**Kick-off memo: tethered combat robot with lifting ramp and rear cutting disc**

A customer has entered a table-top robot contest and wants one machine, built to order. It must get a wedge ramp under an opponent, lift it and push it off the table. A toothed disc at the rear keeps attackers away. We build one this year.

**Contest rules**
- 9.1 kg at most, ready to fight, driver's cable not counted.
- At the start, everything except the ramp and what supports it fits a 305 mm square. Overall length 650 mm at most.
- Disc teeth no faster than 6.1 m/s.
- Power is carried on board, and the cable carries commands only. Everything stops if the driver lets go or the cable is cut. A marshal can make the machine dead from outside, without tools.

**What it must do**
- Get under a machine standing 4 mm off a flat table.
- Lift 4.5 kg, half an opponent, resting 220 mm out along the ramp. The ramp's edge reaches 150 mm within 4 s and stays up with the power off.
- Run at 1 m/s and push with 65 N, also with the ramp loaded.
- Take a 1,300 N ram on the lowered ramp, and a jammed disc, without breaking a drive.
- Fight three bouts of three minutes on one charge. The battery is changed between bouts in five minutes.
- Let a bent outer panel be replaced at the table with hand tools.

**What it connects to**
The customer has a hand box of plain switches and one button that is held down, with a ten-way modular socket (10P10C). Allow at least 4.5 m of cable. The supply is 12 V.

**Money and shop**
The price aim is 6,000 euros. We are a small machine shop with one fitter. We have no aluminium welder, and one machine can't pay for a mould or die.

---

## What the opponent's weight does to the machine

Half an opponent is 4.5 kg, or about 45 N. At 220 mm it loads the hinge with 45 × 0.22 = 9.9 N m when the ramp is level. The ramp's own weight brings that to about 10.6 N m.

The same load tips the robot. I plan on 8.3 kg, centred between axles 126.8 mm apart. The load hangs 275 mm ahead of the front axle and the robot's weight lies 63 mm behind it, so the nose drops at 8.3 × 63 / 275 = 1.9 kg. Something must reach forward and stand on the table.

Pushing with 65 N needs a tyre grip of 65 / (8.3 × 9.81) = 0.8.

## Choosing the layout

| Question | Option | Result |
|---|---|---|
| Body | Milled tub | Too much machining for the price |
| | Welded box | No welder, and a bent side can't be changed |
| | **Flat panels screwed to angle** | No tooling; a side panel comes off with 15 screws |
| Panel material | 1.5 mm steel | About 0.9 kg heavier, so 9.2 kg: over the class |
| | **3 mm aluminium** | About 1.9 kg; 1.7 kg with floor and hatch in 2 mm |
| Driven wheels | Two, at the rear | Lose their grip when the load tips the robot forward |
| | **Four, one chain a side** | The loaded front wheels still push |
| Ramp drive | Worm gear motor on the hinge | Gives 1.8 N m; 10.6 needed |
| | **Gear, crank and push rod** | Same motor, with torque in hand |
| Disc drive | Disc on the 2,090 rpm motor's shaft | 90 mm disc runs at 9.8 m/s: illegal |
| | **19:41 gears** | 970 rpm, 4.6 m/s |

The body is 235 × 300 × 102 mm and stands 8 mm off the table. The wheels run behind the side panels.

## Two motors that don't fit end to end

A 36 mm planetary gear motor with its tags is 95 mm long. Two need 190 mm, and the inner walls stand 188 mm apart. So the right motor drives the front axle and the left one the rear axle. Both sides then use the same pieces, turned half round.

Each side must give 65 × 0.0375 / 2 = 1.2 N m. The motor is rated at 1.4 N m. Unloaded it turns at 285 rpm, which on 75 mm wheels is 1.1 m/s. At stall, 3.8 N m on an 18-tooth sprocket pulls the 6.35 mm chain with 3.8 / 0.0183 = 208 N.

Each axle runs in two bronze bushes. The motor's shaft lies loose in a D-shaped socket, so only torque reaches the gearbox.

## Lifting with a small worm motor

The motor's 19-tooth pinion turns a 65-tooth gear with a 26 mm crank. A push rod, 218 mm between its pins, runs through a slot in the front panel to a rib under the ramp.

| | Ramp down | Level | Fully up |
|---|---|---|---|
| Rod's lever about the hinge | 87 mm | 73 mm | 56 mm |
| Rod's lever about the crank | 20 mm | 24 mm | 15 mm |

The crank needs most with the ramp level: 10.6 / 0.073 × 0.024 = 3.5 N m. It has 5.8 N m. Without power, the worm must resist 3.5 × 19 / 65 = 1.0 N m at its shaft. That it locks itself isn't shown yet; the supplier must confirm it.

A jam at the top is the danger, because the crank's lever is short there. A slip clutch lets go at 11 N m, so the rod sees 11 / 0.0148 = 743 N. A 5 mm steel rod buckles at about 1,300 N. A 4 mm rod would buckle at 535 N.

## One arm for tipping and ramming

An 8 mm aluminium outrigger is screwed to the front panel under the ramp. Its toe stands 1 mm off the table, 190 mm ahead of the panel. With 4.5 kg on the level ramp, the toe bears (4.5 × 275 − 8.3 × 63) / 244 = 2.9 kg and the front wheels about 10 kg.

The lowered rib rests on a pad directly above that toe, with the ramp's edge 0.3 mm off the table. A ram closes these small gaps and then goes into the table and the body, not into the lift.

## A disc that can be jammed

The disc's clutch slips at 2 N m. That puts 2 / 0.0205 / cos 20° = 104 N on the motor's pinion, and its shaft bears 120 N. The stalled motor gives only 1.3 N m at the disc, so the clutch slips under blows alone. In a jam the motor stalls until a resettable 5 A fuse cuts it off. The shaft runs in a 6001 and a 6000 ball bearing, 26 mm apart, one on each side of the rear panel.

## Pieces and processes for one machine

| Pieces | Material | Process | What it asks of the shape |
|---|---|---|---|
| Panels, hatch | 6061-T6, 3 mm; floor and hatch 2 mm | Laser-cut; floor, hatch and sides countersunk | Flat, no bends |
| Rails, posts, cleats | 6061-T6 angle, 20 × 20 × 4 | Sawn, tapped | Straight pieces, one section |
| Ramp rib | 6061-T6 angle, 25 × 25 × 4 | Sawn, taper milled | Straight |
| Inner walls, ramp | 5052-H32, 4 and 3 mm | Laser-cut, bent or rolled | Wall bends of one thickness inside |
| Lift bracket, bearing plates | 6061-T6, 10 and 5 mm | Laser-cut, bores reamed | Bores cut small first |
| Gear housing, backing plate | 6061-T6 | Milled | Round corners, few set-ups |
| Axles, shafts, gears | Steel C45 | Turned, hobbed | Room for the hob to run out |
| Disc | Wear steel, 450 HB | Laser-cut, teeth ground | Straight tooth faces |
| Wheel hubs, tyres | 6061-T6, rubber | Turned; cut from tube | Hub's rim and bore in one holding; tyre a plain ring |

Motors, chains, bearings, bushes, rod ends, piano hinge, switches, connectors and battery are bought.

## Ten wires, no electronics

The hand box has switches and ten ways: one feed, one enable line and eight direction lines. Eight automotive relays in four reversing pairs suit that and the price. The cost is that the motors are only on or off. The battery is on board and the cable feeds nothing but relay coils, so the commands-only rule is met.

The enable line holds the main relay. Releasing the hand button or cutting the cable drops it. A pull-out link at the front of the lid cuts the battery.

All motors at their rating draw 17 A, so 4.5 Ah lasts 16 minutes. Power leads run inside the body, and none crosses a moving joint. Two switches end the ramp's travel.

## Building it and getting back in

Floor fittings come first, then the lift unit, set on the bench. Both wheel sides slide in complete. Disc drive, front panel, posts, rails and sides follow, then rod, lid and ramp.

Removing the lid takes 46 screws, and the link's leads and the tether's loom must be unplugged, which is too slow between bouts. The battery therefore drops out through a floor hatch with two screws, and its plug comes out with it.

## Check against the brief

| Target | Verdict |
|---|---|
| 9.1 kg | To be tested. Planned at 8.3 kg, but the detailed pieces may bring it near 8.85; the relays, which aren't drawn, and sheet tolerance could use up the rest. Floor and hatch are 2 mm sheet and weigh 0.32 kg; 3 mm would add half of that, or 0.16 kg. Their stiffness under battery and lift is to be tested |
| 305 mm square | Met: 299 long and 300 wide, with countersunk screws in the side panels. Round heads would make it 300 + 2 × 2.4 = 304.8 mm and leave only 0.2 mm for tolerances |
| 650 mm overall | Met: 575 with the ramp down, 597 with it level |
| Teeth below 6.1 m/s | Met: 4.6 |
| Stop on release or cut cable | To be tested on the wired board; either one drops the main relay |
| Dead from outside | Met: the link pulls out by hand at the front of the lid, beside the ramp and 225 mm from the disc's teeth. On the rear panel it would be only 60 mm from them, and they could cut the marshal's hand |
| Under a 4 mm gap | Met for the first 22 mm of the tip, whose top is 3.3 mm up |
| 4.5 kg lifted and held | Lifting met: 3.5 of 5.8 N m. Holding to be tested, once the supplier has confirmed that the worm locks itself; if it doesn't, the lift needs another gearbox or a brake |
| Edge 150 mm up in 4 s | Height met: 187. Time to be tested; 2.3 s unloaded |
| 1 m/s | Met: 1.1 unloaded; at 1.0 the motors still push with about 20 N |
| 65 N, also when lifting | To be tested; it needs a grip of 0.8, and the toe drags |
| 1,300 N ram, jammed disc | To be tested; the clutches limit blows, and a fuse must save the stalled disc motor |
| Three bouts | Met: 16 minutes at rated load |
| Battery in five minutes | To be tested; two screws |
| Panel change | Met for the sides. To be tested for lid, front and rear, which are slow; the rear one also means setting the disc's clutch again |
| 4.5 m cable, 10P10C, 12 V | Met: about 5.4 m |
| 6,000 euros | Not costed. Screwed sheet and stock angle, relays, and shared left and right pieces serve it |

## Open points

These hold up release:

- Mass, with the relays weighed in.
- Stiffness of the 2 mm floor and hatch under battery and lift.
- Every other test named in the table, the stop on release or cut cable first.
- The price, which must be worked out against the 6,000 euros.

design.py (build123d, millimetres) builds the pieces and their assembly, and ends with product, the parts list, where each made piece names the folder of its shop programs. Its other words: bodies: what moves as one, the first standing still; joins: how the copies of a body hold; joints: a tree, each at 0 in the pose drawn; stops: copies that meet at the end of a range; loops: pins that close a linkage; couples: gears, screws, belts and cables; followers: pushed along until they touch; rolls: how it runs on the floor; cables: drawn only; order: each copy with the way it comes from, and how far; show: about six seconds of the product at work; along: threaded on before the wire is fixed; in_place: wound, tied or threaded where it sits; yearly: how many are made in a year; spec: the ratings, loads, sizes and flows of such a product; drives: what moves each axis; tools: tool points with their payload. Part 1 of 4:

FILE: design.py
"""Tethered combat robot: a screwed aluminium box on four wheels, with a lifting ramp and a rear cutting disc.

x runs from the front face to the rear; the left side is -y.
"""

import math

from build123d import *


# ---------------------------------------------------------------- body
LENGTH, WIDTH, HEIGHT = 235, 300, 102
SHEET = 3
GROUND = 8  # ground clearance; it keeps the disc 4.5 off the floor
TOP = GROUND + HEIGHT
DECK, CEILING = GROUND + SHEET, TOP - SHEET  # inner faces of floor and lid
FLOOR_SHEET = 2  # floor and hatch are thinner, to save weight
UNDERSIDE = DECK - FLOOR_SHEET
MIDDLE, INSIDE = LENGTH / 2, WIDTH / 2 - SHEET

SCREW_PITCH = 25.4
SCREW_D, SCREW_LEAD, SCREW_LENGTH, SCREW_HOLE = 3.5, 0.6, 8, 3.8
SCREW_HEAD = (6.5, 2.4)  # across, high
SIDE_HEAD = 7.3  # the side panels' screws are countersunk, to keep within the 305 square
CLEARANCE = {3: 3.4, 4: 4.5, 5: 5.5, 6: 6.6}
COUNTERSINK = {3: 6.72, 4: 8.96}  # ISO 10642
COLUMNS = [MIDDLE + k * SCREW_PITCH for k in range(-4, 5)]  # x of the screws in a lengthwise row
ROWS = [TOP - 15 - k * SCREW_PITCH for k in range(4)]  # z of the screws in an upright row
EDGE_Y, WALL_ROW_Y, RIB_ROW_Y = 141, 86, 36.5  # the lid's lengthwise rows
NOSE_X, NOSE_Y = 9.5, 113  # the lid's front row
POST_GAUGE = COLUMNS[0] - SHEET
END_COLUMNS = [INSIDE - POST_GAUGE - k * SCREW_PITCH for k in range(5)]  # y of the screws in the end panels
LABEL = (179, 78, 0.2)
LABEL_Z = GROUND + 41

ANGLE_LEG, ANGLE_WALL = 20, 4  # stock angle behind every seam
CLEAT_LENGTH, CLEAT_GAUGE = 62, 12
CLEAT_Y = END_COLUMNS[2]
RAIL_NOTCH = (36, 7)  # in the rear rail, for the disc motor's pinion and screws
LID_RIB = (170, 12, 4)
INNER_LENGTH, WALL_SHEET, WALL_FLANGE, BEND_RADIUS = 187, 4, 19, 4  # inner walls
WALL_Y = 98  # their outer faces
WALL_WINDOWS, WINDOW_SPAN, WINDOW_CORNER = [(32, 74), (88, 107), (128, 160), (172, 200)], (64, 90), 5  # above the chains

# ---------------------------------------------------------------- catalogue units
# parallel key
KEY_B = 4  # width
KEY_H = 4  # height
KEY_L = 10  # length over the round ends
KEY_CHAMFER = 0.2  # chamfer of the long edges

# rod end
EYE_D = 5  # bore in the ball (H7)
EYE_TH = 5  # thread
EYE_B = 8  # ball width
EYE_C = 6  # eye width
EYE_HEAD = 16  # eye diameter
EYE_BALL = 11.11  # ball diameter
EYE_H = 27  # ball's centre to the end of the shank
EYE_TL = 11  # thread length
EYE_NECK = 9  # shank diameter
EYE_AF = 9  # hexagon across flats
EYE_HEX = 4  # hexagon length

# worm gear motor
WORM_BOX_L = 58  # gearbox length
WORM_BOX_W = 40  # gearbox width
WORM_BOX_H = 33  # gearbox height
WORM_END = 18  # from the shaft to the gearbox's far end
WORM_MOTOR = 31.5  # motor diameter
WORM_MOTOR_L = 52  # motor length
WORM_SHAFT = 8  # output shaft's diameter
WORM_OUT = 15  # shaft beyond the mounting face
WORM_FLAT = 7  # shaft across its flat
WORM_FLAT_L = 12  # length of the flat
WORM_BACK = 0  # shaft beyond the other side (0 = one shaft end)
WORM_BOSS = 13  # diameter of the bush round the shaft
WORM_BOSS_H = 1  # height of that bush
WORM_HX = 48  # fixing holes, along the gearbox
WORM_HY = 30  # fixing holes, across
WORM_SCREW = 4  # fixing thread, metric coarse
WORM_DEEP = 6  # depth of the thread

# limit switch
SWITCH_HX = -8.6  # lever's hinge along x
SWITCH_HY = 7.6  # lever's hinge above the mounting holes
SWITCH_REACH = 16  # lever's length from its hinge
SWITCH_LIFT = 12.5  # lever's slope at rest
SWITCH_WIDE = 3.6  # lever width
SWITCH_ROLLER = 0  # roller diameter, 0 for a plain lever
SWITCH_RISE = 0  # roller's axis above the lever
SWITCH_L = 19.8  # case length
SWITCH_H = 10.2  # case height
SWITCH_T = 6.4  # case thickness
SWITCH_BELOW = 2.9  # mounting holes above the case's foot
SWITCH_PITCH = 9.5  # between the mounting holes
SWITCH_HOLE = 2.35  # mounting hole
SWITCH_PX = -2.5  # plunger from the middle, along x
SWITCH_PD = 2  # plunger diameter
SWITCH_TX = [-8, 0.8, 8]  # terminals along x
SWITCH_TERM_W = 3.2  # terminal width
SWITCH_TERM_L = 6.4  # terminal length
SWITCH_TERM_T = 0.5  # terminal thickness
SWITCH_EYE = 1.6  # hole in the terminal, 0 for none

# standoff
STANDOFF_M = 3  # both threads, major diameter
STANDOFF_PITCH = 0.5  # thread pitch
STANDOFF_L = 8  # length of the hexagon, the height that it gives
STANDOFF_STUD = 6  # stud length
STANDOFF_AF = 5.5  # width across flats
STANDOFF_DEPTH = 6  # female thread depth

# P-clip
CLIP_D = 3  # diameter of the cable or bundle that it holds
CLIP_W = 10  # width of the band
CLIP_T = 1.2  # thickness of the band
CLIP_BEND = 1  # inner radius of the upper leg's bend
CLIP_HOLE = 4.4  # screw hole
CLIP_HX = 9.5  # from the cable's axis to the screw
CLIP_END = 14.5  # from the cable's axis to the legs' end

# charging socket
CHARGE_PIN = 2.45  # centre pin
CHARGE_MOUTH = 6.3  # opening for the plug
CHARGE_FLANGE = 13.8  # flange diameter
CHARGE_FLANGE_H = 2  # flange height
CHARGE_NECK = 12  # major diameter of the neck's thread
CHARGE_FLATS = 11  # across the neck's two flats
CHARGE_LEN = 14  # neck length behind the panel's front
CHARGE_DEEP = 10  # depth that the plug enters
CHARGE_PANEL = 2
CHARGE_NUT = 14  # nut, across flats
CHARGE_NUT_H = 4.3  # nut height
CHARGE_TAGS = [[0, 0], [0, -4], [0, 4]]  # solder tags, as [x, y]: centre pin, sleeve, switch
CHARGE_TAG = [2.2, 0.4, 4.5]  # tag: width, thickness, length

# spring washer
LOCK_OD = 11.8  # outer diameter, greatest
LOCK_S = 1.6  # thickness, pressed flat
LOCK_B = 2.5  # width of the section

# disc spring
SPRING_OD = 20  # outside
SPRING_ID = 10.2  # inside
SPRING_T = 0.8  # thickness
SPRING_FREE = 1.35  # height, unloaded

# ---------------------------------------------------------------- wheels; places along an axle count from the inner wall
WHEEL_D, TYRE_WALL, TYRE_WIDTH, TYRE_AT = 75, 8, 20, 17
CHAIN_PITCH, CHAIN_ROLLER, CHAIN_PIN, CHAIN_PLATE = 6.35, 3.3, 2.3, 6  # ISO 606 04C
CHAIN_WIDTHS = (3.1, 4.8, 6.4, 7.9)  # between the inner plates, over them, over the outer plates, over the pins
CHAIN_SPAN, CHAIN_SLACK, CHAIN_AT = 20, 0.2, 12  # pitches from axle to axle, and how much nearer the axles stand
SPROCKET_TEETH, SPROCKET_OD, SPROCKET_WIDTH, SPROCKET_PCD, SPROCKET_DEEP = 18, 39.6, 2.8, 22, 7.5  # screwed to the wheel's hub
AXLE_Z, WHEELBASE = WHEEL_D / 2, CHAIN_SPAN * CHAIN_PITCH - CHAIN_SLACK
AXLE_X = (MIDDLE - WHEELBASE / 2, MIDDLE + WHEELBASE / 2)
AXLE_D, JOURNAL_D, FIT, END_PLAY, LEAD_IN, BREAK = 12, 10, 0.04, 0.2, 0.5, 0.3
BUSH_OD, BUSH_LENGTH, BUSH_FLANGE, BUSH_COLLAR = 16, 8, 22, 3
PLATE = BUSH_LENGTH - BUSH_COLLAR  # outer plates and pinion plate
OUTER_WIDTH, OUTER_PEAK = 26, [(-45, 0), (45, 0), (6, 42), (-6, 42)]
PILLARS = [(-17, 0), (17, 0), (0, 34)]  # from midway between the axles
PILLAR_D, PILLAR_LENGTH, PILLAR_THREAD = 12, 40.5, 10
SHOULDERS = (BUSH_COLLAR + END_PLAY, PILLAR_LENGTH - BUSH_COLLAR - END_PLAY)
AXLE_END = PILLAR_LENGTH + PLATE
AXLE_COLLAR, COLLAR_TO = 15, CHAIN_AT - SPROCKET_WIDTH / 2
HOLDER_FLANGE, HOLDER_BOSS, HOLDER_SPAN = 3, 21, (-1, 7)  # the driven axle's inner bush, in a holder on the motor's screws
SOCKET_FROM, SOCKET_DEPTH, SOCKET_PLAY, SOCKET_MOUTH = 4, 12, 0.1, 8.5  # D-shaped, for an 8 mm motor shaft with a flat
SOCKET_PILOT, CHIP_ROOM, SOCKET_CONE = 7, 3, 118
AXLE_SOCKET = 5.5  # where the drive axle's socket begins; its floor stays clear of the motor's shaft
KEY_SUNK, KEYWAY_TOP = 2.5, 7.8  # DIN 6885, for a 12 mm shaft
WHEEL_KEY_AT = 29
HUB_FROM = CHAIN_AT + SPROCKET_WIDTH / 2
HUB_SEAT, HUB_BOSS, HUB_RECESS, HUB_WEB, HUB_HOLES, HUB_HOLE, HUB_CIRCLE = 28, 22, 53, 6, 8, 11, 41
RIM_D = WHEEL_D - 2 * TYRE_WALL
HUB_RIM = RIM_D - 0.1  # the gap is for the tyre's adhesive
WHEEL_NOTCH, NOTCH_FROM, NOTCH_CORNER = 58, TYRE_AT - 2, 3  # open to the side, so that a wheel slides out
BLIND_DEPTH = 9.5  # depth at full diameter of a blind tapped hole

# planetary gear motors, 36 mm
MOTOR_D, MOTOR_CAN, MOTOR_TAG, MOTOR_TAG_R = 36, 57, 5, 12
DRIVE_GEARBOX, SPIN_GEARBOX = 33, 26.5
MOTOR_SHAFT, MOTOR_FLAT, MOTOR_OUT, MOTOR_CUT = 8, 3, 20, 15
MOTOR_BOSS, MOTOR_BOSS_H, MOTOR_PCD, MOTOR_DEEP = 22, 2.5, 28, 7
MOTOR_PILOT = MOTOR_BOSS + 0.1

# pinions of lift and disc
MODULE, BACKLASH, PINION_TEETH, PINION_WIDTH = 1, 0.08, 19, 9
PINION_HUB, PINION_HUB_LENGTH = 16, 10

# slip clutches of lift and disc: a nut and a disc spring squeeze a loose gear between two friction washers
CLUTCH_D, CLUTCH_BORE, FACING, PRESSER = 20, 10, 1, 2
CLUTCH_SEAT = CLUTCH_BORE - FIT / 2
CLUTCH_NUT, CLUTCH_THREAD = (16, 5), 7  # M10 x 1
LOCK_NUT, LOCK_THREAD = (16, 8.4, 3), 14  # the disc's is self-locking, for it is jerked both ways
CLUTCH_GROOVE, TONGUE_PLAY = (3, 1), 0.1  # for the tongue that keeps the pressure washer from turning
LIFT_SPRING = 0.95  # fitted height: 735 N, and at a friction of 0.3 the pinion slips at 3.2 N m, the crank at 11
DISC_SPRING = 1.15

# ---------------------------------------------------------------- ramp; places on it count from the hinge pin, down the slope
HINGE_X, HINGE_OPEN, LEAF, KNUCKLE, HINGE_PIN, KNUCKLES = -1, 40, 1.2, 5.6, 3.2, 11
HINGE_Z, HINGE_GAUGE = TOP + KNUCKLE / 2, NOSE_X - HINGE_X
HINGE_SCREWS = [-54, -18, 18, 54]
RAMP_WIDTH, RAMP_SLOPE, RAMP_START, RAMP_RADIUS = 136, 23.5, 2.5, 60
TIP_X, TIP_Z, TIP_LAND, TIP_BEVEL = -280, 0.3, 0.5, 10
RAMP_FACE, RAMP_BACK = KNUCKLE / 2, KNUCKLE / 2 + SHEET  # below the pin
RAMP_ROW = [35 + k * SCREW_PITCH for k in range(9)]
DOUBLER_SCREW = (24, 36)
DOUBLER_FROM, DOUBLER_TO, DOUBLER_WIDTH, DOUBLER = 4.5, 29, 124, 5
RIB_LEG, RIB_FROM, RIB_TO, RIB_TAPER, RIB_NOSE, RIB_Y, RIB_PIN_HOLE = 25, 29.5, 245, 190, 4.5, -15, 5.1
ROD_D, ROD_Y, ROD_THREAD, ROD_SCREWED = 5, -20, 16, 9
ROD_PIN = (178, 19.3)  # down the slope and below the hinge pin
ROD_SLOT = (11.5, GROUND + 7, GROUND + 57)  # in the front panel, too narrow for a finger: width, from, to

# outrigger: its toe bears the lifted load, and its pad the lowered ramp
OUTRIGGER, OUTRIGGER_Y, OUTRIGGER_CORNER, OUTRIGGER_BLEND = 8, 7, 2, 12
OUTRIGGER_ROOT, OUTRIGGER_WAIST = (20, GROUND + 2, GROUND + 80), GROUND + 47  # root: width, from, to
OUTRIGGER_SCREWS, OUTRIGGER_DEEP = [GROUND + 12, GROUND + 60, GROUND + 72], 16
REST, REST_GAP = (200, 224), 3  # the pad, down the slope, and how far the rest of the arm lies below it
TOE, TOE_GAP, TOE_RISE = (-197, -182), 1, 6
ARM_FROM, ARM_SLOPE = (-26, GROUND + 62.5), 21  # the arm's middle line
ARM_SLOTS = [(18, 54, 12), (62, 96, 8)]  # for lightness, down that line: from, to, wide

# lift unit; it is drawn about the crank's axis, with X forward and Y up
CRANK_X, CRANK_Z, LIFT_PLATE = 45, GROUND + 38.5, 10
CRANK_THROW, CRANK_REST, CRANK_TRAVEL, RAMP_TRAVEL = 26, 230, 120, 36.3  # it stops well short of its dead centre
CRANK_TEETH, CRANK_THICK, CRANK_BACKLASH, CRANK_HOLE, CRANK_CIRCLE = 65, 7, 0.2, 16, 40
CRANK_BUSH = (12, 18, 12, 24)  # bore, outside, length, flange
CRANK_HUB, CRANK_SHOULDER, CRANK_FLAT = 16, LIFT_PLATE + BUSH_COLLAR + END_PLAY, 1
CLUTCH_FLANGE, CLUTCH_GRUB = (16, 18), 9  # on the clutch shaft
LIFT_PINION_AT = CLUTCH_FLANGE[1] + FACING
CLUTCH_END = LIFT_PINION_AT + PINION_WIDTH + FACING + PRESSER + LIFT_SPRING + CLUTCH_NUT[1] + 0.55
CRANK_FROM = LIFT_PINION_AT + (PINION_WIDTH - CRANK_THICK) / 2
LIFT_Y = ROD_Y - EYE_B / 2 - 1 - CRANK_THICK - CRANK_FROM  # the bracket's motor face
WORM_WAY, PINION_WAY, PINION_BUSH = 140, 23, (8, 12, 8, 16, 2)  # the bush as above, and its flange's thickness
WORM_CENTRES = MODULE * (PINION_TEETH + CRANK_TEETH) / 2
WORM_X, WORM_Y = (WORM_CENTRES * part(math.radians(WORM_WAY)) for part in (math.cos, math.sin))
WORM_HOLES = [(WORM_END - WORM_BOX_L / 2 + x * WORM_HX / 2, y * WORM_HY / 2) for x in (-1, 1) for y in (-1, 1)]
STEADY_OUTLINE, STEADY_CORNER = [(-48, -20), (13, -12), (19, 48), (-59, 44)], 7  # the pinion plate
STEADY_SCREWS, STEADY_SPACER = [(-42, -12), (-50, 36), (10, 40)], (10, 5.3, 30)
STEADY_WINDOWS, STEADY_WINDOW, BRACKET_WINDOW_AT, BRACKET_WINDOW = [(-28, 2), (-6, 27)], 22, (-1, 28), 20
STEADY_AT = LIFT_PLATE + STEADY_SPACER[2]
CAM_HUB, CAM_THICK, CAM_REACH, CAM_NOSE = 22, 10, 15, 4
CAM_AT = -END_PLAY - CAM_THICK
CAM_REST, CAM_LEAD = 220, 10  # a switch trips so far before the cam's nose points at it, and stays open for 30 degrees
CAM_SCREW = CRANK_REST + 180 - CAM_REST  # on the journal's flat, opposite the crank pin
LEVER_TRAVEL, LEVER_PRESSED = 10.5, 7.7  # the lever trips at 7.5; the nose presses it to 9.2 at most
SWITCH_RADIUS, SWITCH_SHIFT = 23.5, 4
SLIDER, SLIDER_SCREWS, SLIDER_TRAVEL = (38, 12, 4), 28, 3  # the switches' plates
LIFT_OUTLINE = [(-47, DECK - CRANK_Z), (20, DECK - CRANK_Z), (31, -24), (31, 12), (15, 48), (-73, 48), (-73, -3)]
LIFT_FEET = [-40, -22, -4, 14]
CLIP_SCREWS = [(-60, 0), (-59, 27)]  # for the leads of the switches and of the motor

# ---------------------------------------------------------------- disc; places along its shaft count from the rear panel
DISC_Z, DISC_D, DISC_RIM, DISC_WEB, DISC_DISH, DISC_AT = GROUND + 41.5, 90, 7, 5, 74, 48
DISC_TEETH, TOOTH_DEPTH, TOOTH_GULLET, TOOTH_LAND, DISC_TURN = 18, 7, 1.5, 1.5, -35
TOOTH_RAKE, TOOTH_RELIEF = 8, 10
HEX_HUB, HEX_FROM, NECK_D = 28, 32.5, 22
DOG_WIDTH, DOG_HEIGHT, DOG_TONGUE, DOG_LENGTH, DOG_PLAY, DOG_CORNER = 6.5, 5, 3, 8, 0.1, 2
DOG_SEAT = HEX_HUB / 2 - DOG_HEIGHT  # from the axis, opposite the key
HOUSING_WIDTH, HOUSING_DEPTH = 82, 23
COVER_ROWS = [TOP - 12 - k * SCREW_PITCH for k in range(4)]
TAB_X = 245.5
BOLTS = [(x, y) for x in (-22, 22) for y in (-20, 20)]
DOWELS, DOWEL_D, DOWEL_LENGTH, DOWEL_HOLE = [(-30, 0), (30, 0)], 4, 16, 7.5
GEAR_TEETH, GEAR_WIDTH, PINION_FROM = 41, 10, -8.5
GEAR_HOLES, GEAR_HOLE, GEAR_CIRCLE = 8, 6, 27  # for lightness, outside the friction washers
CENTRES = MODULE * (PINION_TEETH + GEAR_TEETH) / 2
GEAR_ROOM, PINION_ROOM, ROOM_DEPTH, ROOM_BLEND, SHAFT_WAY = 48, 26, 12, 6, 24
HOUSING_WINDOWS = [(-23.5, 41, 15, 28), (23.5, 41, 15, 28), (0, -32.5, 60, 10), (0, 50, 26, 10)]  # for lightness: x, y, wide, high
HOUSING_POCKETS, HOUSING_WEB = [(-24.5, 0, 13, 26), (24.5, 0, 13, 26), (0, 30.5, 26, 23)], 3  # likewise, under the cover
HOUSING_CORNER = 4.5  # of those windows and pockets
BEARING_OD, BEARING_WIDTH, BEARING_RING = 28, 8, 17.1  # 6001
FRONT_OD, FRONT_RING, BEARING_FLOAT = 26, 15.1, 0.4  # 6000; it floats each way
SPACER_D, SPACER_BORE, SPACER = 16, 12.1, 4.2
BACKING, BACKING_WIDTH, BACKING_SPAN, BACKING_CORNER = 10, 72, (-28, 46), 5
MOTOR_WEB, MOTOR_POCKET, POCKET_CORNER, REBATE = 3, 27, 3.5, 36.5
FRONT_AT = -SHEET - BEARING_FLOAT - BEARING_WIDTH
GEAR_AT = FRONT_AT + BEARING_WIDTH + DISC_SPRING + PRESSER + FACING
SHAFT_FROM, SHAFT_COLLAR = FRONT_AT + 1 - LOCK_THREAD, GEAR_AT + GEAR_WIDTH + FACING
SHAFT_END = DISC_AT + DISC_WEB - 1  # short of the disc's face, so that the bolt clamps the whole stack
SHAFT_CENTRE, SHAFT_THREAD, SHAFT_DRILLED, DISC_WASHER = 7, 9.5, 11, (18, 6.4, 1.6)
NECK_FROM = HOUSING_DEPTH + SPACER
SHAFT_KEY = (NECK_FROM + DISC_AT) / 2

# ---------------------------------------------------------------- electrics
GUARD_X, GUARD_WIDTH, GUARD_WALL = 120, 23, 2.5
GUARD_OUTLINE = [(0, 0), (64, 0), (64, 8), (13, 31), (0, 29)]
GUARD_SCREWS, GUARD_SEAT, GUARD_BORE = [30, 51], 4, 7.5
JACK, JACK_NECK, JACK_PLAY, PLUG, PLUG_IN, PLUG_Z = (17, 15, 21), (7, 4), 0.3, (22, 12, 8), 14, 12
JACK_X = GUARD_X + GUARD_WALL + JACK_PLAY + JACK[0] / 2
COIL_CENTRE, COIL_R, COIL_BUNDLE, COIL_SPREAD, COIL_TURNS, TETHER_D = (148, 12), (73, 71), 12.3, 1.8, 12, 5.5
COIL_START, COIL_WANDER, TIE_ANGLE = 222, 40, 60
LEAD_RADIUS, FREE_PLUG = 16.5, (172, -26)  # the plug for the hand box lies inside the coil
TIE_STRAP, TIE_HEAD, TIE_TAIL = (4.8, 1.3), (8, 7.9, 5.6), [(0, 0), (5, 26), (11, 62), (8, 83)]
TAPE, TAPE_SPAN, TAPES = (11, 0.2), 6.7, [(303, 3), (175, 5)]  # each binds two turns: its angle on the coil, and the first turn
BATTERY, BATTERY_AT = (116, 47, 45), (138, 31.5)
PACK_FUSE, PACK_FUSE_AT, PACK_SOCKET_AT = (34, 13, 10), (0, 13.5), (-18.5, -4)  # on the battery, between its straps
PAD, PAD_FREE = 3, 4  # foam, squeezed and free
LINER, LINER_FREE, LINER_LENGTH = 1, 1.5, 36  # foam between the battery and its straps and stops, likewise
BATTERY_TOP = DECK + PAD + BATTERY[2]
STRAP_WIDTH, STRAP_SHEET, STRAP_FOOT, STRAP_SPACING = 16, 2, 14, 60
STRAP_LEG = BATTERY[1] / 2 + LINER + STRAP_SHEET  # outer face of a leg
STRAP_SCREW, CLINCH_HOLE = STRAP_LEG + STRAP_FOOT - 5, 4.2
STOP_LENGTH, STOP_SCREWS = 36, 26  # the stops at the battery's ends
STOP_HEEL = BATTERY[0] / 2 + LINER
HATCH_TONGUE, HATCH_CORNER, HATCH_PLAY = 14, 3, 0.6  # the battery is changed through the floor
HATCH_HOLES = [(end * (STOP_HEEL + CLEAT_GAUGE), 0) for end in (-1, 1)]
BOARD, BOARD_AT = (132, 76, 1.6), (78, GROUND + 13)
BOARD_HOLES = [(x, y) for x in (4, 88, 128) for y in (4, 72)]
XT30, XT60 = (10.2, 5.2, 7.5, 17, 5), (15.6, 8.2, 12, 21.5, 7.2)  # wide, thick, socket's height, mated height, pitch
XH11, XH4, XH2 = ((2.5 * ways + 2.4, 5.8, 7, 10, 2.5) for ways in (11, 4, 2))
SOCKETS = {  # on the board: x, y, turn, size
    "lift": (36.5, 66.5, 0, XT30), "disc": (70.5, 66.5, 0, XT30),
    "right": (36.5, 9.5, 0, XT30), "left": (70.5, 9.5, 0, XT30),
    "battery": (103, 68, 0, XT60), "link": (114, 51, 90, XT60),
    "tether": (6, 38, 90, XH11), "limits": (14, 57, 90, XH4), "charge": (126, 20, 90, XH2),
}
PIN_HOLES = {XT30: 1.8, XT60: 4.5}
LINK_AT, LINK_FLANGE, LINK_SCREWS = (40, 73), (34, 16, 3), 25  # on the lid, beside the ramp and 225 from the disc's teeth
CHARGE_AT = (62, 42)

UP = (Align.CENTER, Align.CENTER, Align.MIN)
DOWN = (Align.CENTER, Align.CENTER, Align.MAX)
SIDES = (-1, 1)


# ---------------------------------------------------------------- frames
def meshed(way, turn, teeth):
    """The turn of a pinion that stands toward way from a gear, which has a tooth at turn."""
    return Rot(Z=way + 180 + (180 - (turn - way) * teeth) / PINION_TEETH)


TURNED = Location((LENGTH, 0, 0), (0, 0, 180))  # takes the right side to the left, and the front to the rear
BOTH = [Location(), TURNED]
RAMP = Location((HINGE_X, 0, HINGE_Z), (0, -RAMP_SLOPE, 0))
LIFT = Plane((CRANK_X, LIFT_Y, CRANK_Z), x_dir=(-1, 0, 0), z_dir=(0, 1, 0)).location
CRANK = LIFT * Rot(Z=CRANK_REST)
CAM = LIFT * Location((0, 0, CAM_AT), CAM_REST)
WORM = LIFT * Pos(WORM_X, WORM_Y)
LIFT_PINION = WORM * meshed(WORM_WAY, CRANK_REST, CRANK_TEETH)
CLIPS = [LIFT * Plane(CLIP_SCREWS[0], (0, 1, 0), (0, 0, -1)).location, LIFT * Pos(*CLIP_SCREWS[1], LIFT_PLATE)]  # at their screws
REAR = Plane((LENGTH, 0, DISC_Z), x_dir=(0, 1, 0), z_dir=(1, 0, 0)).location
SPINDLE = REAR * Rot(Z=DISC_TURN)
DISC_MOTOR = REAR * Pos(0, CENTRES, -SHEET - BACKING)
PINION = DISC_MOTOR * meshed(90, DISC_TURN, GEAR_TEETH)
DRIVEN, IDLERS = ([side * Plane((x, WALL_Y, AXLE_Z), x_dir=(0, 0, 1), z_dir=(0, 1, 0)).location for side in BOTH] for x in AXLE_X)
AXLES = DRIVEN + IDLERS  # right front, left rear, right rear, left front
WALL = Plane.XZ.offset(-WALL_Y).location
BAYS = [side * Plane((MIDDLE, WALL_Y, AXLE_Z), x_dir=(-1, 0, 0), z_dir=(0, 1, 0)).location for side in BOTH]
PACK = Pos(*BATTERY_AT, BATTERY_TOP)
PACK_SOCKET = PACK * Plane((*PACK_SOCKET_AT, XT60[1] / 2), x_dir=(0, 1, 0), z_dir=(1, 0, 0)).location
PCB = WALL * Pos(*BOARD_AT, WALL_SHEET + STANDOFF_L)
LINK = Pos(*LINK_AT, TOP)
CHARGE = Plane.YZ.offset(LENGTH).location * Pos(*CHARGE_AT)
SLIDERS = [  # lower and upper limit, about the crank's axis
    Rot(Z=CAM_REST - CAM_LEAD + 90) * Pos(SWITCH_SHIFT, -SWITCH_RADIUS) * Rot(Y=180),
    Rot(Z=CAM_REST + CRANK_TRAVEL + CAM_LEAD + 90) * Pos(-SWITCH_SHIFT, -SWITCH_RADIUS) * Rot(Y=180),
]
SWITCHES = [SLIDERS[0] * Pos(Z=SLIDER[2]), SLIDERS[1] * Pos(Z=SLIDER[2] + SWITCH_T) * Rot(Y=180)]  # each has its lever's root toward the coming cam
SLIDER_HOLES = [tuple((place * Pos(side * SLIDER_SCREWS / 2, 0)).position)[:2] for place in SLIDERS for side in SIDES]
FRONT_PIN = (RAMP * Pos(-ROD_PIN[0], ROD_Y, -ROD_PIN[1])).position
REAR_PIN = (CRANK * Pos(CRANK_THROW, 0, ROD_Y - LIFT_Y)).position
ROD_SPAN, ROD_WAY = (FRONT_PIN - REAR_PIN).length, (FRONT_PIN - REAR_PIN).normalized()
ROD_LENGTH = round(ROD_SPAN - 2 * (EYE_H - ROD_SCREWED))
EYES = [Plane(pin, x_dir=Vector(0, 1, 0).cross(way), z_dir=way).location for pin, way in ((REAR_PIN, -ROD_WAY), (FRONT_PIN, ROD_WAY))]
COIL_Z = TOP + SCREW_HEAD[1] + TETHER_D / 2 + 0.1  # the lowest turn lies on the screw heads

# the ramp's level tip, its bend and its slope
SLOPE = math.radians(RAMP_SLOPE)
BEND_RUN = (RAMP_RADIUS + SHEET) * math.tan(SLOPE / 2)
KNEE = (HINGE_Z - TIP_Z - RAMP_BACK * math.cos(SLOPE)) / math.sin(SLOPE)
TIP_FLAT = HINGE_X - KNEE * math.cos(SLOPE) + RAMP_BACK * math.sin(SLOPE) - BEND_RUN - TIP_X
SLOPE_END = KNEE - BEND_RUN

# ---------------------------------------------------------------- screw patterns
LID_HOLES = (
    [(x, side * y) for y in (EDGE_Y, WALL_ROW_Y) for side in SIDES for x in COLUMNS]
    + [(x, side * y) for x, y in ((NOSE_X, NOSE_Y), (COLUMNS[-1], RIB_ROW_Y), (TAB_X, RIB_ROW_Y)) for side in SIDES]
)
LID_RIB_HOLES = [(x, side * RIB_ROW_Y) for side in SIDES for x in COLUMNS[1:-1]]
HINGE_HOLES = [(NOSE_X, y) for y in HINGE_SCREWS]
GUARD_HOLES = [(GUARD_X + x, 0) for x in GUARD_SCREWS]
SIDE_HOLES = [(x, ROWS[0]) for x in COLUMNS] + [(x, z) for x in (COLUMNS[0], COLUMNS[-1]) for z in ROWS[1:]]
FRONT_ROW = [0] + [side * y for side in SIDES for y in END_COLUMNS]
REAR_ROW = [side * y for side in SIDES for y in END_COLUMNS[:4]]
END_CLEAT_HOLES = [(side * y, ROWS[-1]) for side in SIDES for y in END_COLUMNS[1:4]]
END_POST_HOLES = [(side * END_COLUMNS[0], z) for side in SIDES for z in ROWS[1:]]
COVER_HOLES = [(side * RIB_ROW_Y, z - DISC_Z) for side in SIDES for z in COVER_ROWS]
TAB_HOLES = [(side * RIB_ROW_Y, CEILING - DISC_Z, TAB_X - LENGTH) for side in SIDES]
MOTOR_HOLES = [tuple(place.position)[:2] for place in PolarLocations(MOTOR_PCD / 2, 4, 45)]
LINK_HOLES = [(LINK_AT[0] + side * LINK_SCREWS / 2, LINK_AT[1]) for side in SIDES]
HUB_PLACES = [tuple(place.position)[:2] for place in PolarLocations(HUB_CIRCLE / 2, HUB_HOLES, 180 / HUB_HOLES)]
SPROCKET_HOLES = [tuple(place.position)[:2] for place in PolarLocations(SPROCKET_PCD / 2, 4, 45)]
OUTRIGGER_HOLES = [(OUTRIGGER_Y, z) for z in OUTRIGGER_SCREWS]
CRANK_PLACES = [tuple(place.position)[:2] for place in PolarLocations(CRANK_CIRCLE / 2, 5, 60, 300)]
GEAR_PLACES = [tuple(place.position)[:2] for place in PolarLocations(GEAR_CIRCLE / 2, GEAR_HOLES)]
WALL_FEET = COLUMNS[1:-1:2]
RAMP_HOLES = [(s, 0) for s in RAMP_ROW] + [(DOUBLER_SCREW[0], side * DOUBLER_SCREW[1]) for side in SIDES]
LEAF_HOLES = [(HINGE_GAUGE, y) for y in HINGE_SCREWS]


def both_sides(points):
    return points + [(LENGTH - x, -y) for x, y in points]


FLOOR_HOLES = {
    "cleats": both_sides([(SHEET + CLEAT_GAUGE, side * CLEAT_Y + end * SCREW_PITCH) for side in SIDES for end in SIDES]),
    "straps": [(BATTERY_AT[0] + end * STRAP_SPACING / 2, BATTERY_AT[1] + side * STRAP_SCREW) for end in SIDES for side in SIDES],
    "stops": [(BATTERY_AT[0] + x, BATTERY_AT[1] + side * STOP_SCREWS / 2) for x, _ in HATCH_HOLES for side in SIDES],
    "walls": both_sides([(x, WALL_ROW_Y) for x in WALL_FEET]),
    "lift": [(CRANK_X - x, LIFT_Y + LIFT_PLATE / 2) for x in LIFT_FEET],
}

# the angles: length, mitre, thread in the level leg, and holes (along, from the heel) in the level leg and in the upright one
TOP_GAUGE, POST_LENGTH = CEILING - ROWS[0], CEILING - ANGLE_LEG - DECK
POST_HOLES = [(z - DECK - POST_LENGTH / 2, POST_GAUGE) for z in ROWS[1:]]
ANGLES = {
    "side rail": (LENGTH - 2 * SHEET, 45, SCREW_D, [(x - MIDDLE, INSIDE - EDGE_Y) for x in COLUMNS], [(x - MIDDLE, TOP_GAUGE) for x in COLUMNS]),
    "front rail": (2 * INSIDE, 45, SCREW_D,
                   [(y, NOSE_X - SHEET) for y in (-NOSE_Y, *HINGE_SCREWS, NOSE_Y)] + [(side * WALL_ROW_Y, POST_GAUGE) for side in SIDES],
                   [(y, TOP_GAUGE) for y in FRONT_ROW]),
    "rear rail": (2 * INSIDE, 45, SCREW_D, [(side * y, POST_GAUGE) for side in SIDES for y in (WALL_ROW_Y, RIB_ROW_Y)],
                  [(y, TOP_GAUGE) for y in REAR_ROW]),
    "corner post": (POST_LENGTH, 0, SCREW_D, POST_HOLES, POST_HOLES),
    "floor cleat": (CLEAT_LENGTH, 0, 3, [(end * SCREW_PITCH, CLEAT_GAUGE) for end in SIDES],
                    [(k * SCREW_PITCH, ROWS[-1] - DECK) for k in (-1, 0, 1)]),
    "battery stop": (STOP_LENGTH, 0, 3, [(k * STOP_SCREWS / 2, CLEAT_GAUGE) for k in (-1, 0, 1)], []),
}


# ---------------------------------------------------------------- features that several pieces share
def bore(d, start, depth):
    """Takes a cylinder away along Z, at each current location."""
    with Locations((0, 0, start)):
        Cylinder(d / 2, depth, align=UP, mode=Mode.SUBTRACT)


def ends(part):
    """The round edges at both ends of a turned piece."""
    rims = part.edges().filter_by(GeomType.CIRCLE).group_by(Axis.Z)
    return rims[0] + rims[-1]


def turned(points):
    """A solid turned about Z from (diameter, z) corners."""
    with BuildPart() as solid:
        with BuildSketch(Plane.XZ):
            with BuildLine():
                Polyline([(d / 2, z) for d, z in points], close=True)
            make_face()
        revolve(axis=Axis.Z)
    return solid.part


def key_seat(at):
    """The floor of a keyway in a 12 mm shaft; it faces +X."""
    return Plane((AXLE_D / 2 - KEY_SUNK, 0, at), x_dir=(0, 0, 1), z_dir=(1, 0, 0))


def shaft_keyway(at):
    with BuildPart() as way:
        with BuildSketch(key_seat(at)):
            SlotOverall(KEY_L, KEY_B)
        extrude(amount=KEY_H)
    return way.part


def hub_keyway(start, length):
    with Locations((KEYWAY_TOP / 2, 0, start)):
        Box(KEYWAY_TOP, KEY_B, length, align=UP, mode=Mode.SUBTRACT)


def polar(radius, degrees):
    return Vector(radius, 0).rotate(Axis.Z, degrees)


def gear_outline(teeth, backlash=BACKLASH):
    """Involute teeth of 20 degrees, one of them on +X."""
    pitch = MODULE * teeth / 2
    base, root, tip = pitch * math.cos(math.radians(20)), pitch - 1.25 * MODULE, pitch + MODULE

    def involute(r):
        pressure = math.acos(min(base / r, 1))
        return math.tan(pressure) - pressure

    def half(r):
        return math.degrees((math.pi * MODULE / 2 - backlash) / (2 * pitch) + involute(pitch) - involute(r))

    foot = max(base, root)
    flank = [foot, (foot + tip) / 2, tip]
    with BuildSketch() as outline:
        with BuildLine():
            for k in range(teeth):
                a, step = 360 * k / teeth, 360 / teeth
                for side in SIDES:
                    ThreePointArc(*[polar(r, a + side * half(r)) for r in flank])
                    if foot > root:
                        Line(polar(root, a + side * half(foot)), polar(foot, a + side * half(foot)))
                ThreePointArc(polar(tip, a - half(tip)), polar(tip, a), polar(tip, a + half(tip)))
                ThreePointArc(polar(root, a + half(foot)), polar(root, a + step / 2), polar(root, a + step - half(foot)))
        make_face()
    return outline.sketch


def drill_point(d):
    return d / 2 / math.tan(math.radians(SOCKET_CONE / 2))


def drilled(d, start, end):
    """A drilled hole up Z, with its point."""
    return turned([(0, start), (d, start), (d, end), (0, end + drill_point(d))])


def socket_section():
    with BuildSketch() as section:
        Circle((MOTOR_SHAFT + SOCKET_PLAY) / 2)
        with Locations((MOTOR_FLAT + SOCKET_PLAY / 2, 0)):
            Rectangle(MOTOR_SHAFT, MOTOR_SHAFT, align=(Align.MIN, Align.CENTER), mode=Mode.SUBTRACT)
    return section.sketch


def motor_socket(start, mouth):
    """What is taken out of a shaft's end for a motor's shaft: a round mouth, the broached D and the pilot hole beyond it."""
    with BuildPart() as hole:
        with BuildSketch(Plane.XY.offset(start)):
            add(socket_section())
        extrude(amount=SOCKET_DEPTH)
        add(drilled(SOCKET_MOUTH, mouth - 1, start))
        with Locations(((SOCKET_PILOT - MOTOR_SHAFT) / 2, 0)):
            add(drilled(SOCKET_PILOT, start, start + SOCKET_DEPTH + CHIP_ROOM))
    return hole.part


def clutch_groove(start, end):
    """For the pressure washer's tongue; start and end are the centres of its round ends."""
    width, depth = CLUTCH_GROOVE
    with BuildPart() as groove:
        with BuildSketch(Plane((CLUTCH_BORE / 2 - depth, 0, (start + end) / 2), x_dir=(0, 0, 1), z_dir=(1, 0, 0))):
            SlotCenterToCenter(end - start, width)
        extrude(amount=depth)
    return groove.part


def make_clutch_washer():
    width, depth = CLUTCH_GROOVE
    with BuildPart() as washer:
        with BuildSketch() as outline:
            Circle(CLUTCH_BORE / 2 + TONGUE_PLAY)
            with Locations((CLUTCH_BORE / 2 - depth + TONGUE_PLAY, 0)):
                Rectangle(CLUTCH_BORE, width - 2 * TONGUE_PLAY, align=(Align.MIN, Align.CENTER), mode=Mode.SUBTRACT)
        Cylinder(CLUTCH_D / 2, PRESSER, align=UP)
        extrude(outline.sketch, amount=PRESSER, mode=Mode.SUBTRACT)
    return washer.part


# ---------------------------------------------------------------- body
def make_lid():
    with BuildPart() as lid:
        with BuildSketch():
            with Locations((SHEET, 0)):
                Rectangle(LENGTH - SHEET, WIDTH, align=(Align.MIN, Align.CENTER))
            with Locations((LENGTH, 0)):  # tab over the gear housing
                Rectangle(HOUSING_DEPTH, HOUSING_WIDTH, align=(Align.MIN, Align.CENTER))
        extrude(amount=SHEET)
        with Locations(LID_HOLES + LID_RIB_HOLES + HINGE_HOLES):
            Hole(SCREW_HOLE / 2)
        with Locations(GUARD_HOLES + LINK_HOLES):
            Hole(3 / 2)
        with Locations((JACK_X, 0)):  # for the jack's neck
            Hole(JACK_NECK[0] / 2 + JACK_PLAY)
        with Locations(LINK_AT):  # for the link's socket
            Box(XT60[0] + 0.6, XT60[1] + 0.6, SHEET, align=UP, mode=Mode.SUBTRACT)
    return lid.part


def hatch_outline(play=0):
    """The battery's way through the floor, with a tongue under each stop."""
    with BuildSketch() as outline:
        RectangleRounded(2 * (STOP_HEEL - play), BATTERY[1] + 2 * (LINER - play), HATCH_CORNER - play)
        SlotCenterToCenter(2 * (STOP_HEEL + CLEAT_GAUGE), HATCH_TONGUE - 2 * play)
    return outline.sketch


def make_floor():
    with BuildPart() as floor:
        with BuildSketch():
            with Locations((MIDDLE, 0)):
                Rectangle(LENGTH - 2 * SHEET, 2 * INSIDE)
            with Locations(both_sides([(x, INSIDE) for x in AXLE_X])):
                RectangleRounded(WHEEL_NOTCH, 2 * (INSIDE - WALL_Y - NOTCH_FROM), NOTCH_CORNER, mode=Mode.SUBTRACT)
            with Locations(BATTERY_AT):
                add(hatch_outline(), mode=Mode.SUBTRACT)
        extrude(amount=FLOOR_SHEET)
        with Locations([Location(point, (180, 0, 0)) for points in FLOOR_HOLES.values() for point in points]):
            CounterSinkHole(CLEARANCE[3] / 2, COUNTERSINK[3] / 2, counter_sink_angle=90)
    return floor.part


def make_side_panel():
    with BuildPart() as panel:
        with Locations((MIDDLE, (GROUND + CEILING) / 2)):
            Box(LENGTH - 2 * SHEET, CEILING - GROUND, SHEET, align=UP)
        with Locations([(x, z, SHEET) for x, z in SIDE_HOLES]):
            CounterSinkHole(SCREW_HOLE / 2, SIDE_HEAD / 2, counter_sink_angle=90)
    return panel.part


def make_front_panel():
    width, low, high = ROD_SLOT
    with BuildPart() as panel:
        with BuildSketch():
            with Locations((0, (GROUND + TOP) / 2)):
                Rectangle(WIDTH, HEIGHT)
            with Locations((ROD_Y, (low + high) / 2)):
                SlotOverall(high - low, width, rotation=90, mode=Mode.SUBTRACT)
        extrude(amount=SHEET)
        with Locations([(y, ROWS[0]) for y in FRONT_ROW] + END_CLEAT_HOLES + END_POST_HOLES):
            Hole(SCREW_HOLE / 2)
        with Locations(OUTRIGGER_HOLES):
            Hole(CLEARANCE[4] / 2)
    return panel.part


def make_rear_panel():
    with BuildSketch() as charge_hole:  # its flats keep the socket from turning
        Circle(CHARGE_NECK / 2 + 0.2)
        Rectangle(2 * CHARGE_NECK, CHARGE_FLATS + 0.4, mode=Mode.INTERSECT)
    with BuildPart() as panel:
        with BuildSketch():
            with Locations((0, (GROUND + CEILING) / 2)):
                Rectangle(WIDTH, CEILING - GROUND)
            with Locations(CHARGE_AT):
                add(charge_hole.sketch, mode=Mode.SUBTRACT)
        extrude(amount=SHEET)
        with Locations([(y, ROWS[0]) for y in REAR_ROW] + END_CLEAT_HOLES + END_POST_HOLES):
            Hole(SCREW_HOLE / 2)
        with Locations((0, DISC_Z)):  # behind the gear housing
            with Locations((0, 0), (0, CENTRES)):
                Hole(SHAFT_WAY / 2)
            with Locations(BOLTS):
                Hole(CLEARANCE[6] / 2)
            with Locations(DOWELS):
                Hole(CLEARANCE[4] / 2)
    return panel.part


def angle_bar(name):
    """A length of stock angle along X with its heel on the axis, tapped in both legs."""
    length, mitre, level_thread, level, upright = ANGLES[name]
    with BuildPart() as bar:
        with BuildSketch(Plane.YZ):
            Rectangle(ANGLE_LEG, ANGLE_WALL, align=Align.MIN)
            Rectangle(ANGLE_WALL, ANGLE_LEG, align=Align.MIN)
        extrude(amount=length / 2, both=True)
        if mitre:
            for end in SIDES:
                split(bisect_by=Plane((end * length / 2, 0, 0), z_dir=(-end, -math.tan(math.radians(mitre)), 0)))
        with Locations(level):
            Hole(level_thread / 2)
        for along, gauge in upright:
            with Locations(Location((along, 0, gauge), (90, 0, 0))):
                Hole(SCREW_D / 2)
    return bar.part


def make_side_rail():
    return angle_bar("side rail")


def make_front_rail():
    return angle_bar("front rail")


def make_rear_rail():
    bar = angle_bar("rear rail")
    with BuildPart() as rail:
        add(bar)
        with Locations((0, 0, ANGLE_LEG)):
            Box(RAIL_NOTCH[0], ANGLE_LEG, RAIL_NOTCH[1], align=DOWN, mode=Mode.SUBTRACT)
    return rail.part


def make_corner_post():
    return angle_bar("corner post")


def make_floor_cleat():
    return angle_bar("floor cleat")


def make_lid_rib():
    with BuildPart() as rib:
        Box(*LID_RIB, align=DOWN)
        with Locations([(x - MIDDLE, 0) for x in COLUMNS[1:-1]]):
            Hole(SCREW_D / 2)
    return rib.part


def make_inner_wall():
    """A channel between floor and lid; X and Y are the robot's x and z."""
    t = WALL_SHEET
    with BuildPart() as wall:
        with BuildSketch(Plane.YZ.offset(MIDDLE)) as section:
            with Locations(((DECK + CEILING) / 2, WALL_FLANGE)):
                RectangleRounded(CEILING - DECK, 2 * WALL_FLANGE, BEND_RADIUS + t)
                RectangleRounded(CEILING - DECK - 2 * t, 2 * (WALL_FLANGE - t), BEND_RADIUS, mode=Mode.SUBTRACT)
                Rectangle(HEIGHT, WALL_FLANGE, align=(Align.CENTER, Align.MIN), mode=Mode.SUBTRACT)
        extrude(section.sketch, amount=INNER_LENGTH / 2, both=True)
        with BuildSketch() as windows:
            for start, end in WALL_WINDOWS:
                with Locations(((start + end) / 2, sum(WINDOW_SPAN) / 2)):
                    RectangleRounded(end - start, WINDOW_SPAN[1] - WINDOW_SPAN[0], WINDOW_CORNER)
        extrude(windows.sketch, amount=t, mode=Mode.SUBTRACT)
        with Locations((AXLE_X[0], AXLE_Z, t)):
            CounterSinkHole(MOTOR_PILOT / 2, MOTOR_PILOT / 2 + BREAK, t, counter_sink_angle=90)
            with Locations(MOTOR_HOLES):
                bore(CLEARANCE[3], -t, t)
        with Locations(Location((AXLE_X[1], AXLE_Z), (180, 0, 0))):
            CounterSinkHole(BUSH_OD / 2, BUSH_OD / 2 + LEAD_IN, t, counter_sink_angle=90)
        with Locations((MIDDLE, AXLE_Z)), Locations(PILLARS):
            bore(CLEARANCE[5], 0, t)
        with Locations(BOARD_AT), Locations(BOARD_HOLES):
            bore(3, 0, t)
        for columns, level, thread in ((WALL_FEET, DECK, 3), (COLUMNS[1:-1], CEILING - t, SCREW_D)):
            with Locations([Location((x, level, WALL_Y - WALL_ROW_Y), (-90, 0, 0)) for x in columns]):
                bore(thread, 0, t)
    return wall.part


def make_label():
    with BuildPart() as label:
        Box(*LABEL, align=UP)
    return label.part


# ---------------------------------------------------------------- wheels
def make_outer_plate():
    """It carries both outer bushes, and finds its place on the axles before its screws are tightened."""
    with BuildPart() as plate:
        with BuildSketch():
            SlotCenterToCenter(WHEELBASE, OUTER_WIDTH)
            Polygon(*OUTER_PEAK, align=None)
        extrude(amount=PLATE)
        with Locations([Location((end * WHEELBASE / 2, 0, 0), (180, 0, 0)) for end in SIDES]):
            CounterSinkHole(BUSH_OD / 2, BUSH_OD / 2 + LEAD_IN, counter_sink_angle=90)
        with Locations(PILLARS):
            Hole(CLEARANCE[5] / 2)
    return plate.part


def make_bay_pillar():
    with BuildPart() as pillar:
        Cylinder(PILLAR_D / 2, PILLAR_LENGTH, align=UP)
        chamfer(ends(pillar), BREAK)
        Hole(4.2 / 2)
        for start in (0, PILLAR_LENGTH - PILLAR_THREAD):
            bore(5, start, PILLAR_THREAD)
    return pillar.part


def make_bush_holder():
    """Its spigot shares the inner wall's bore with the motor's boss, so that bush and motor are in line."""
    start, end = HOLDER_SPAN
    with BuildPart() as holder:
        add(turned([(BUSH_OD, start), (MOTOR_BOSS - 2 * BREAK, start), (MOTOR_BOSS, start + BREAK), (MOTOR_BOSS, 0), (MOTOR_D, 0),
                    (MOTOR_D, HOLDER_FLANGE), (HOLDER_BOSS, HOLDER_FLANGE), (HOLDER_BOSS, end), (BUSH_OD + 2 * LEAD_IN, end),
                    (BUSH_OD, end - LEAD_IN)]))
        with Locations(MOTOR_HOLES):
            bore(CLEARANCE[3], 0, HOLDER_FLANGE)
    return holder.part


def axle_outer_end():
    """(diameter, z) from the collar over the wheel's seat and the outer journal to the axis."""
    seat, journal = AXLE_D - FIT, JOURNAL_D - FIT
    return [(AXLE_COLLAR, COLLAR_TO), (seat, COLLAR_TO), (seat, SHOULDERS[1] - BREAK), (seat - 2 * BREAK, SHOULDERS[1]), (journal, SHOULDERS[1]),
            (journal, AXLE_END - LEAD_IN), (journal - 2 * LEAD_IN, AXLE_END), (0, AXLE_END)]


def axle_inner_end(d, start, shoulder):
    """(diameter, z) from the axis over the inner journal to the collar."""
    return [(0, start), (d - FIT - 2 * LEAD_IN, start), (d - FIT, start + LEAD_IN), (d - FIT, shoulder), (AXLE_COLLAR, shoulder)]


def drive_inner_end():
    return axle_inner_end(AXLE_D, HOLDER_SPAN[0], HOLDER_SPAN[1] + END_PLAY)


def idler_inner_end():
    return axle_inner_end(JOURNAL_D, BUSH_COLLAR - BUSH_LENGTH, SHOULDERS[0])

def make_drive_axle():
    """It runs in two bushes of its own; the motor's shaft lies loose in its socket, and only turns it."""
    with BuildPart() as axle:
        add(turned(drive_inner_end() + axle_outer_end()))
        add(motor_socket(AXLE_SOCKET, HOLDER_SPAN[0]), mode=Mode.SUBTRACT)
        add(shaft_keyway(WHEEL_KEY_AT), mode=Mode.SUBTRACT)
    return axle.part


def make_idler_axle():
    with BuildPart() as axle:
        add(turned(idler_inner_end() + axle_outer_end()))
        add(shaft_keyway(WHEEL_KEY_AT), mode=Mode.SUBTRACT)
    return axle.part


def make_wheel_hub():
    rim, end = HUB_RIM, SHOULDERS[1]
    with BuildPart() as hub:
        add(turned([(AXLE_D + 2 * LEAD_IN, HUB_FROM), (HUB_SEAT, HUB_FROM), (HUB_SEAT, TYRE_AT), (rim - 2 * LEAD_IN, TYRE_AT),
                    (rim, TYRE_AT + LEAD_IN), (rim, end - LEAD_IN), (rim - 2 * LEAD_IN, end), (AXLE_D, end), (AXLE_D, HUB_FROM + LEAD_IN)]))
        with BuildSketch(Plane.XY.offset(TYRE_AT + HUB_WEB)):
            Circle(HUB_RECESS / 2)
            Circle(HUB_BOSS / 2, mode=Mode.SUBTRACT)
        extrude(amount=TYRE_WIDTH, mode=Mode.SUBTRACT)
        with Locations(HUB_PLACES):
            Hole(HUB_HOLE / 2, depth=end)
        with Locations(SPROCKET_HOLES):
            bore(3, HUB_FROM, SPROCKET_DEEP)
        hub_keyway(HUB_FROM, end - HUB_FROM)
    return hub.part


def tube(outside, inside, length):
    with BuildPart() as ring:
        with BuildSketch():
            Circle(outside / 2)
            Circle(inside / 2, mode=Mode.SUBTRACT)
        extrude(amount=length)
    return ring.part


def make_tyre():
    return tube(WHEEL_D, RIM_D, TYRE_WIDTH)


# ---------------------------------------------------------------- ramp and lift
def make_ramp():
    """Drawn from the underside of its edge, with the tip level."""
    hinge = Pos(-TIP_X, 0, -TIP_Z) * RAMP
    top = [(hinge * Pos(-RAMP_START, 0, -depth)).position for depth in (RAMP_BACK, RAMP_FACE)]
    centre = (TIP_FLAT, RAMP_RADIUS + SHEET)
    with BuildPart() as ramp:
        with BuildSketch(Plane.XZ):
            with BuildLine():
                back = CenterArc(centre, RAMP_RADIUS + SHEET, -90, RAMP_SLOPE)
                face = CenterArc(centre, RAMP_RADIUS, -90, RAMP_SLOPE)
                Polyline(back @ 1, *[(p.X, p.Z) for p in top], face @ 1)
                Polyline(back @ 0, (0, 0), (0, TIP_LAND), ((SHEET - TIP_LAND) / math.tan(math.radians(TIP_BEVEL)), SHEET), face @ 0)
            make_face()
        extrude(amount=RAMP_WIDTH / 2, both=True)
        for holes, d in ((RAMP_HOLES, SCREW_HOLE), (LEAF_HOLES, CLEARANCE[4])):
            with Locations([hinge * Pos(-s, y) for s, y in holes]):
                bore(d, -RAMP_BACK, SHEET)
    return ramp.part


def make_ramp_doubler():
    with BuildPart() as doubler:  # the hinge's nut plate
        with BuildSketch():
            with Locations((-(DOUBLER_FROM + DOUBLER_TO) / 2, 0)):
                RectangleRounded(DOUBLER_TO - DOUBLER_FROM, DOUBLER_WIDTH, 2)
        extrude(amount=DOUBLER)
        for holes, thread in ((RAMP_HOLES[-2:], SCREW_D), (LEAF_HOLES, 4)):
            with Locations([(-s, y) for s, y in holes]):
                Hole(thread / 2)
    return doubler.part


def make_ramp_rib():
    """An angle with X down the slope and Z away from the ramp; its upright leg runs out to clear the floor."""
    with BuildPart() as rib:
        with Locations((RIB_FROM, 0, 0)):
            Box(RIB_TO - RIB_FROM, RIB_LEG, ANGLE_WALL, align=Align.MIN)
        with BuildSketch(Plane.XZ):
            Polygon((RIB_FROM, 0), (RIB_TO, 0), (RIB_TO, RIB_NOSE), (RIB_TAPER, RIB_LEG), (RIB_FROM, RIB_LEG), align=None)
        extrude(amount=-ANGLE_WALL)
        with Locations([(s, -RIB_Y) for s in RAMP_ROW]):
            Hole(SCREW_D / 2)
        with Locations(Location((ROD_PIN[0], 0, ROD_PIN[1] - RAMP_BACK), (90, 0, 0))):
            Hole(RIB_PIN_HOLE / 2)
    return rib.part


def make_push_rod():
    with BuildPart() as rod:
        Cylinder(ROD_D / 2, ROD_LENGTH)
        chamfer(ends(rod), LEAD_IN)
    return rod.part


def outrigger_outline():
    """In the robot's x and z: the root on the front panel, the arm under the ramp's rib, the pad and the toe."""
    (width, low, high), rib = OUTRIGGER_ROOT, RAMP_BACK + ANGLE_WALL
    arm = (HINGE_Z - high - (rib + REST_GAP) * math.cos(SLOPE)) / math.sin(SLOPE)
    top = [(RAMP * Pos(-s, 0, -rib - gap)).position for s, gap in ((arm, REST_GAP), (REST[0] - 2 * REST_GAP, REST_GAP), (REST[0], 0), (REST[1], 0))]
    toe = [(top[-1].X, TOE_GAP + TOE_RISE), (TOE[0], TOE_GAP), (TOE[1], TOE_GAP)]
    with BuildSketch() as outline:
        Polygon((0, low), (0, high), *[(p.X, p.Z) for p in top], *toe, (-width, OUTRIGGER_WAIST), (-width, low), align=None)
        fillet([v for v in outline.vertices() if math.dist((v.X, v.Y), (-width, OUTRIGGER_WAIST)) < 0.01], OUTRIGGER_BLEND)
        fillet([v for v in outline.vertices() if any(math.dist((v.X, v.Y), p) < 0.01 for p in (*toe, (-width, low)))], OUTRIGGER_CORNER)
    return outline.sketch


def make_outrigger():
    """The rib lands on its pad when the ramp's edge is TIP_Z off the floor, so that a ram goes into the body and not into the lift."""
    with BuildPart() as outrigger:
        extrude(outrigger_outline(), amount=OUTRIGGER)
        with BuildSketch(Plane(Location(ARM_FROM, 180 + ARM_SLOPE))):
            for start, end, wide in ARM_SLOTS:
                with Locations(((start + end) / 2, 0)):
                    SlotOverall(end - start, wide)
        extrude(amount=OUTRIGGER, mode=Mode.SUBTRACT)
        with Locations([Location((0, z, OUTRIGGER / 2), (0, -90, 0)) for z in OUTRIGGER_SCREWS]):
            bore(4, 0, OUTRIGGER_DEEP)
    return outrigger.part


def crank_profile():
    """(diameter, z) from the end of the crank gear's inner journal to its teeth."""
    journal = CRANK_BUSH[0] - FIT
    return [(journal - 2 * LEAD_IN, CAM_AT), (journal, CAM_AT + LEAD_IN), (journal, CRANK_SHOULDER), (CRANK_HUB, CRANK_SHOULDER),
            (CRANK_HUB, CRANK_FROM)]


def outer_journal(d, shoulder):
    """(diameter, z) from the end of a journal in the pinion plate to its shoulder."""
    end = STEADY_AT + PLATE
    return [(d - FIT - 2 * LEAD_IN, end), (d - FIT, end - LEAD_IN), (d - FIT, shoulder)]


def make_crank_gear():
    """It runs in a bush on each side of the push rod."""
    with BuildPart() as gear:
        with BuildSketch(Plane.XY.offset(CRANK_FROM)):
            add(gear_outline(CRANK_TEETH, CRANK_BACKLASH))
            with Locations(CRANK_PLACES):
                Circle(CRANK_HOLE / 2, mode=Mode.SUBTRACT)
        extrude(amount=CRANK_THICK)
        add(turned([(0, CAM_AT), *crank_profile(), *outer_journal(JOURNAL_D, CRANK_FROM)[::-1], (0, STEADY_AT + PLATE)]))
        with Locations((CRANK_THROW, 0)):
            bore(5, CRANK_FROM, CRANK_THICK)
        with Locations((CRANK_FLAT - CRANK_BUSH[0] / 2, 0, -END_PLAY - 1)):  # for the cam's set screw
            Box(CRANK_FLAT, CRANK_BUSH[0], CAM_THICK, align=(Align.MAX, Align.CENTER, Align.MAX), mode=Mode.SUBTRACT)
    return gear.part


def clutch_profile():
    """(diameter, z) from the end of the clutch shaft's journal over thread, seat and flange to its hub's end."""
    return [*outer_journal(PINION_BUSH[0], CLUTCH_END), (CLUTCH_SEAT - 2 * LEAD_IN, CLUTCH_END), (CLUTCH_SEAT, CLUTCH_END - LEAD_IN),
            (CLUTCH_SEAT, CLUTCH_FLANGE[1]), (CLUTCH_D, CLUTCH_FLANGE[1]), (CLUTCH_D, CLUTCH_FLANGE[0]), (PINION_HUB, CLUTCH_FLANGE[0]),
            (PINION_HUB, SOCKET_FROM + BREAK), (PINION_HUB - 2 * BREAK, SOCKET_FROM)]


def make_clutch_shaft():
    """It carries the lift pinion; its journal takes half of the tooth force off the worm gearbox's shaft."""
    with BuildPart() as shaft:
        add(turned([(0, STEADY_AT + PLATE), *clutch_profile(), (0, SOCKET_FROM)]))
        add(motor_socket(SOCKET_FROM, SOCKET_FROM), mode=Mode.SUBTRACT)
        add(clutch_groove(LIFT_PINION_AT + PINION_WIDTH, CLUTCH_END + LEAD_IN), mode=Mode.SUBTRACT)
        with Locations(Location((0, 0, CLUTCH_GRUB), (0, 90, 0))):
            bore(4, 0, PINION_HUB)
    return shaft.part


def clutch_gear(teeth, width):
    """It has no key: only the friction washers turn it."""
    with BuildPart() as gear:
        extrude(gear_outline(teeth), amount=width)
        with Locations(Location((0, 0, 0), (180, 0, 0))):
            CounterSinkHole(CLUTCH_BORE / 2, CLUTCH_BORE / 2 + BREAK, counter_sink_angle=90)
    return gear.part
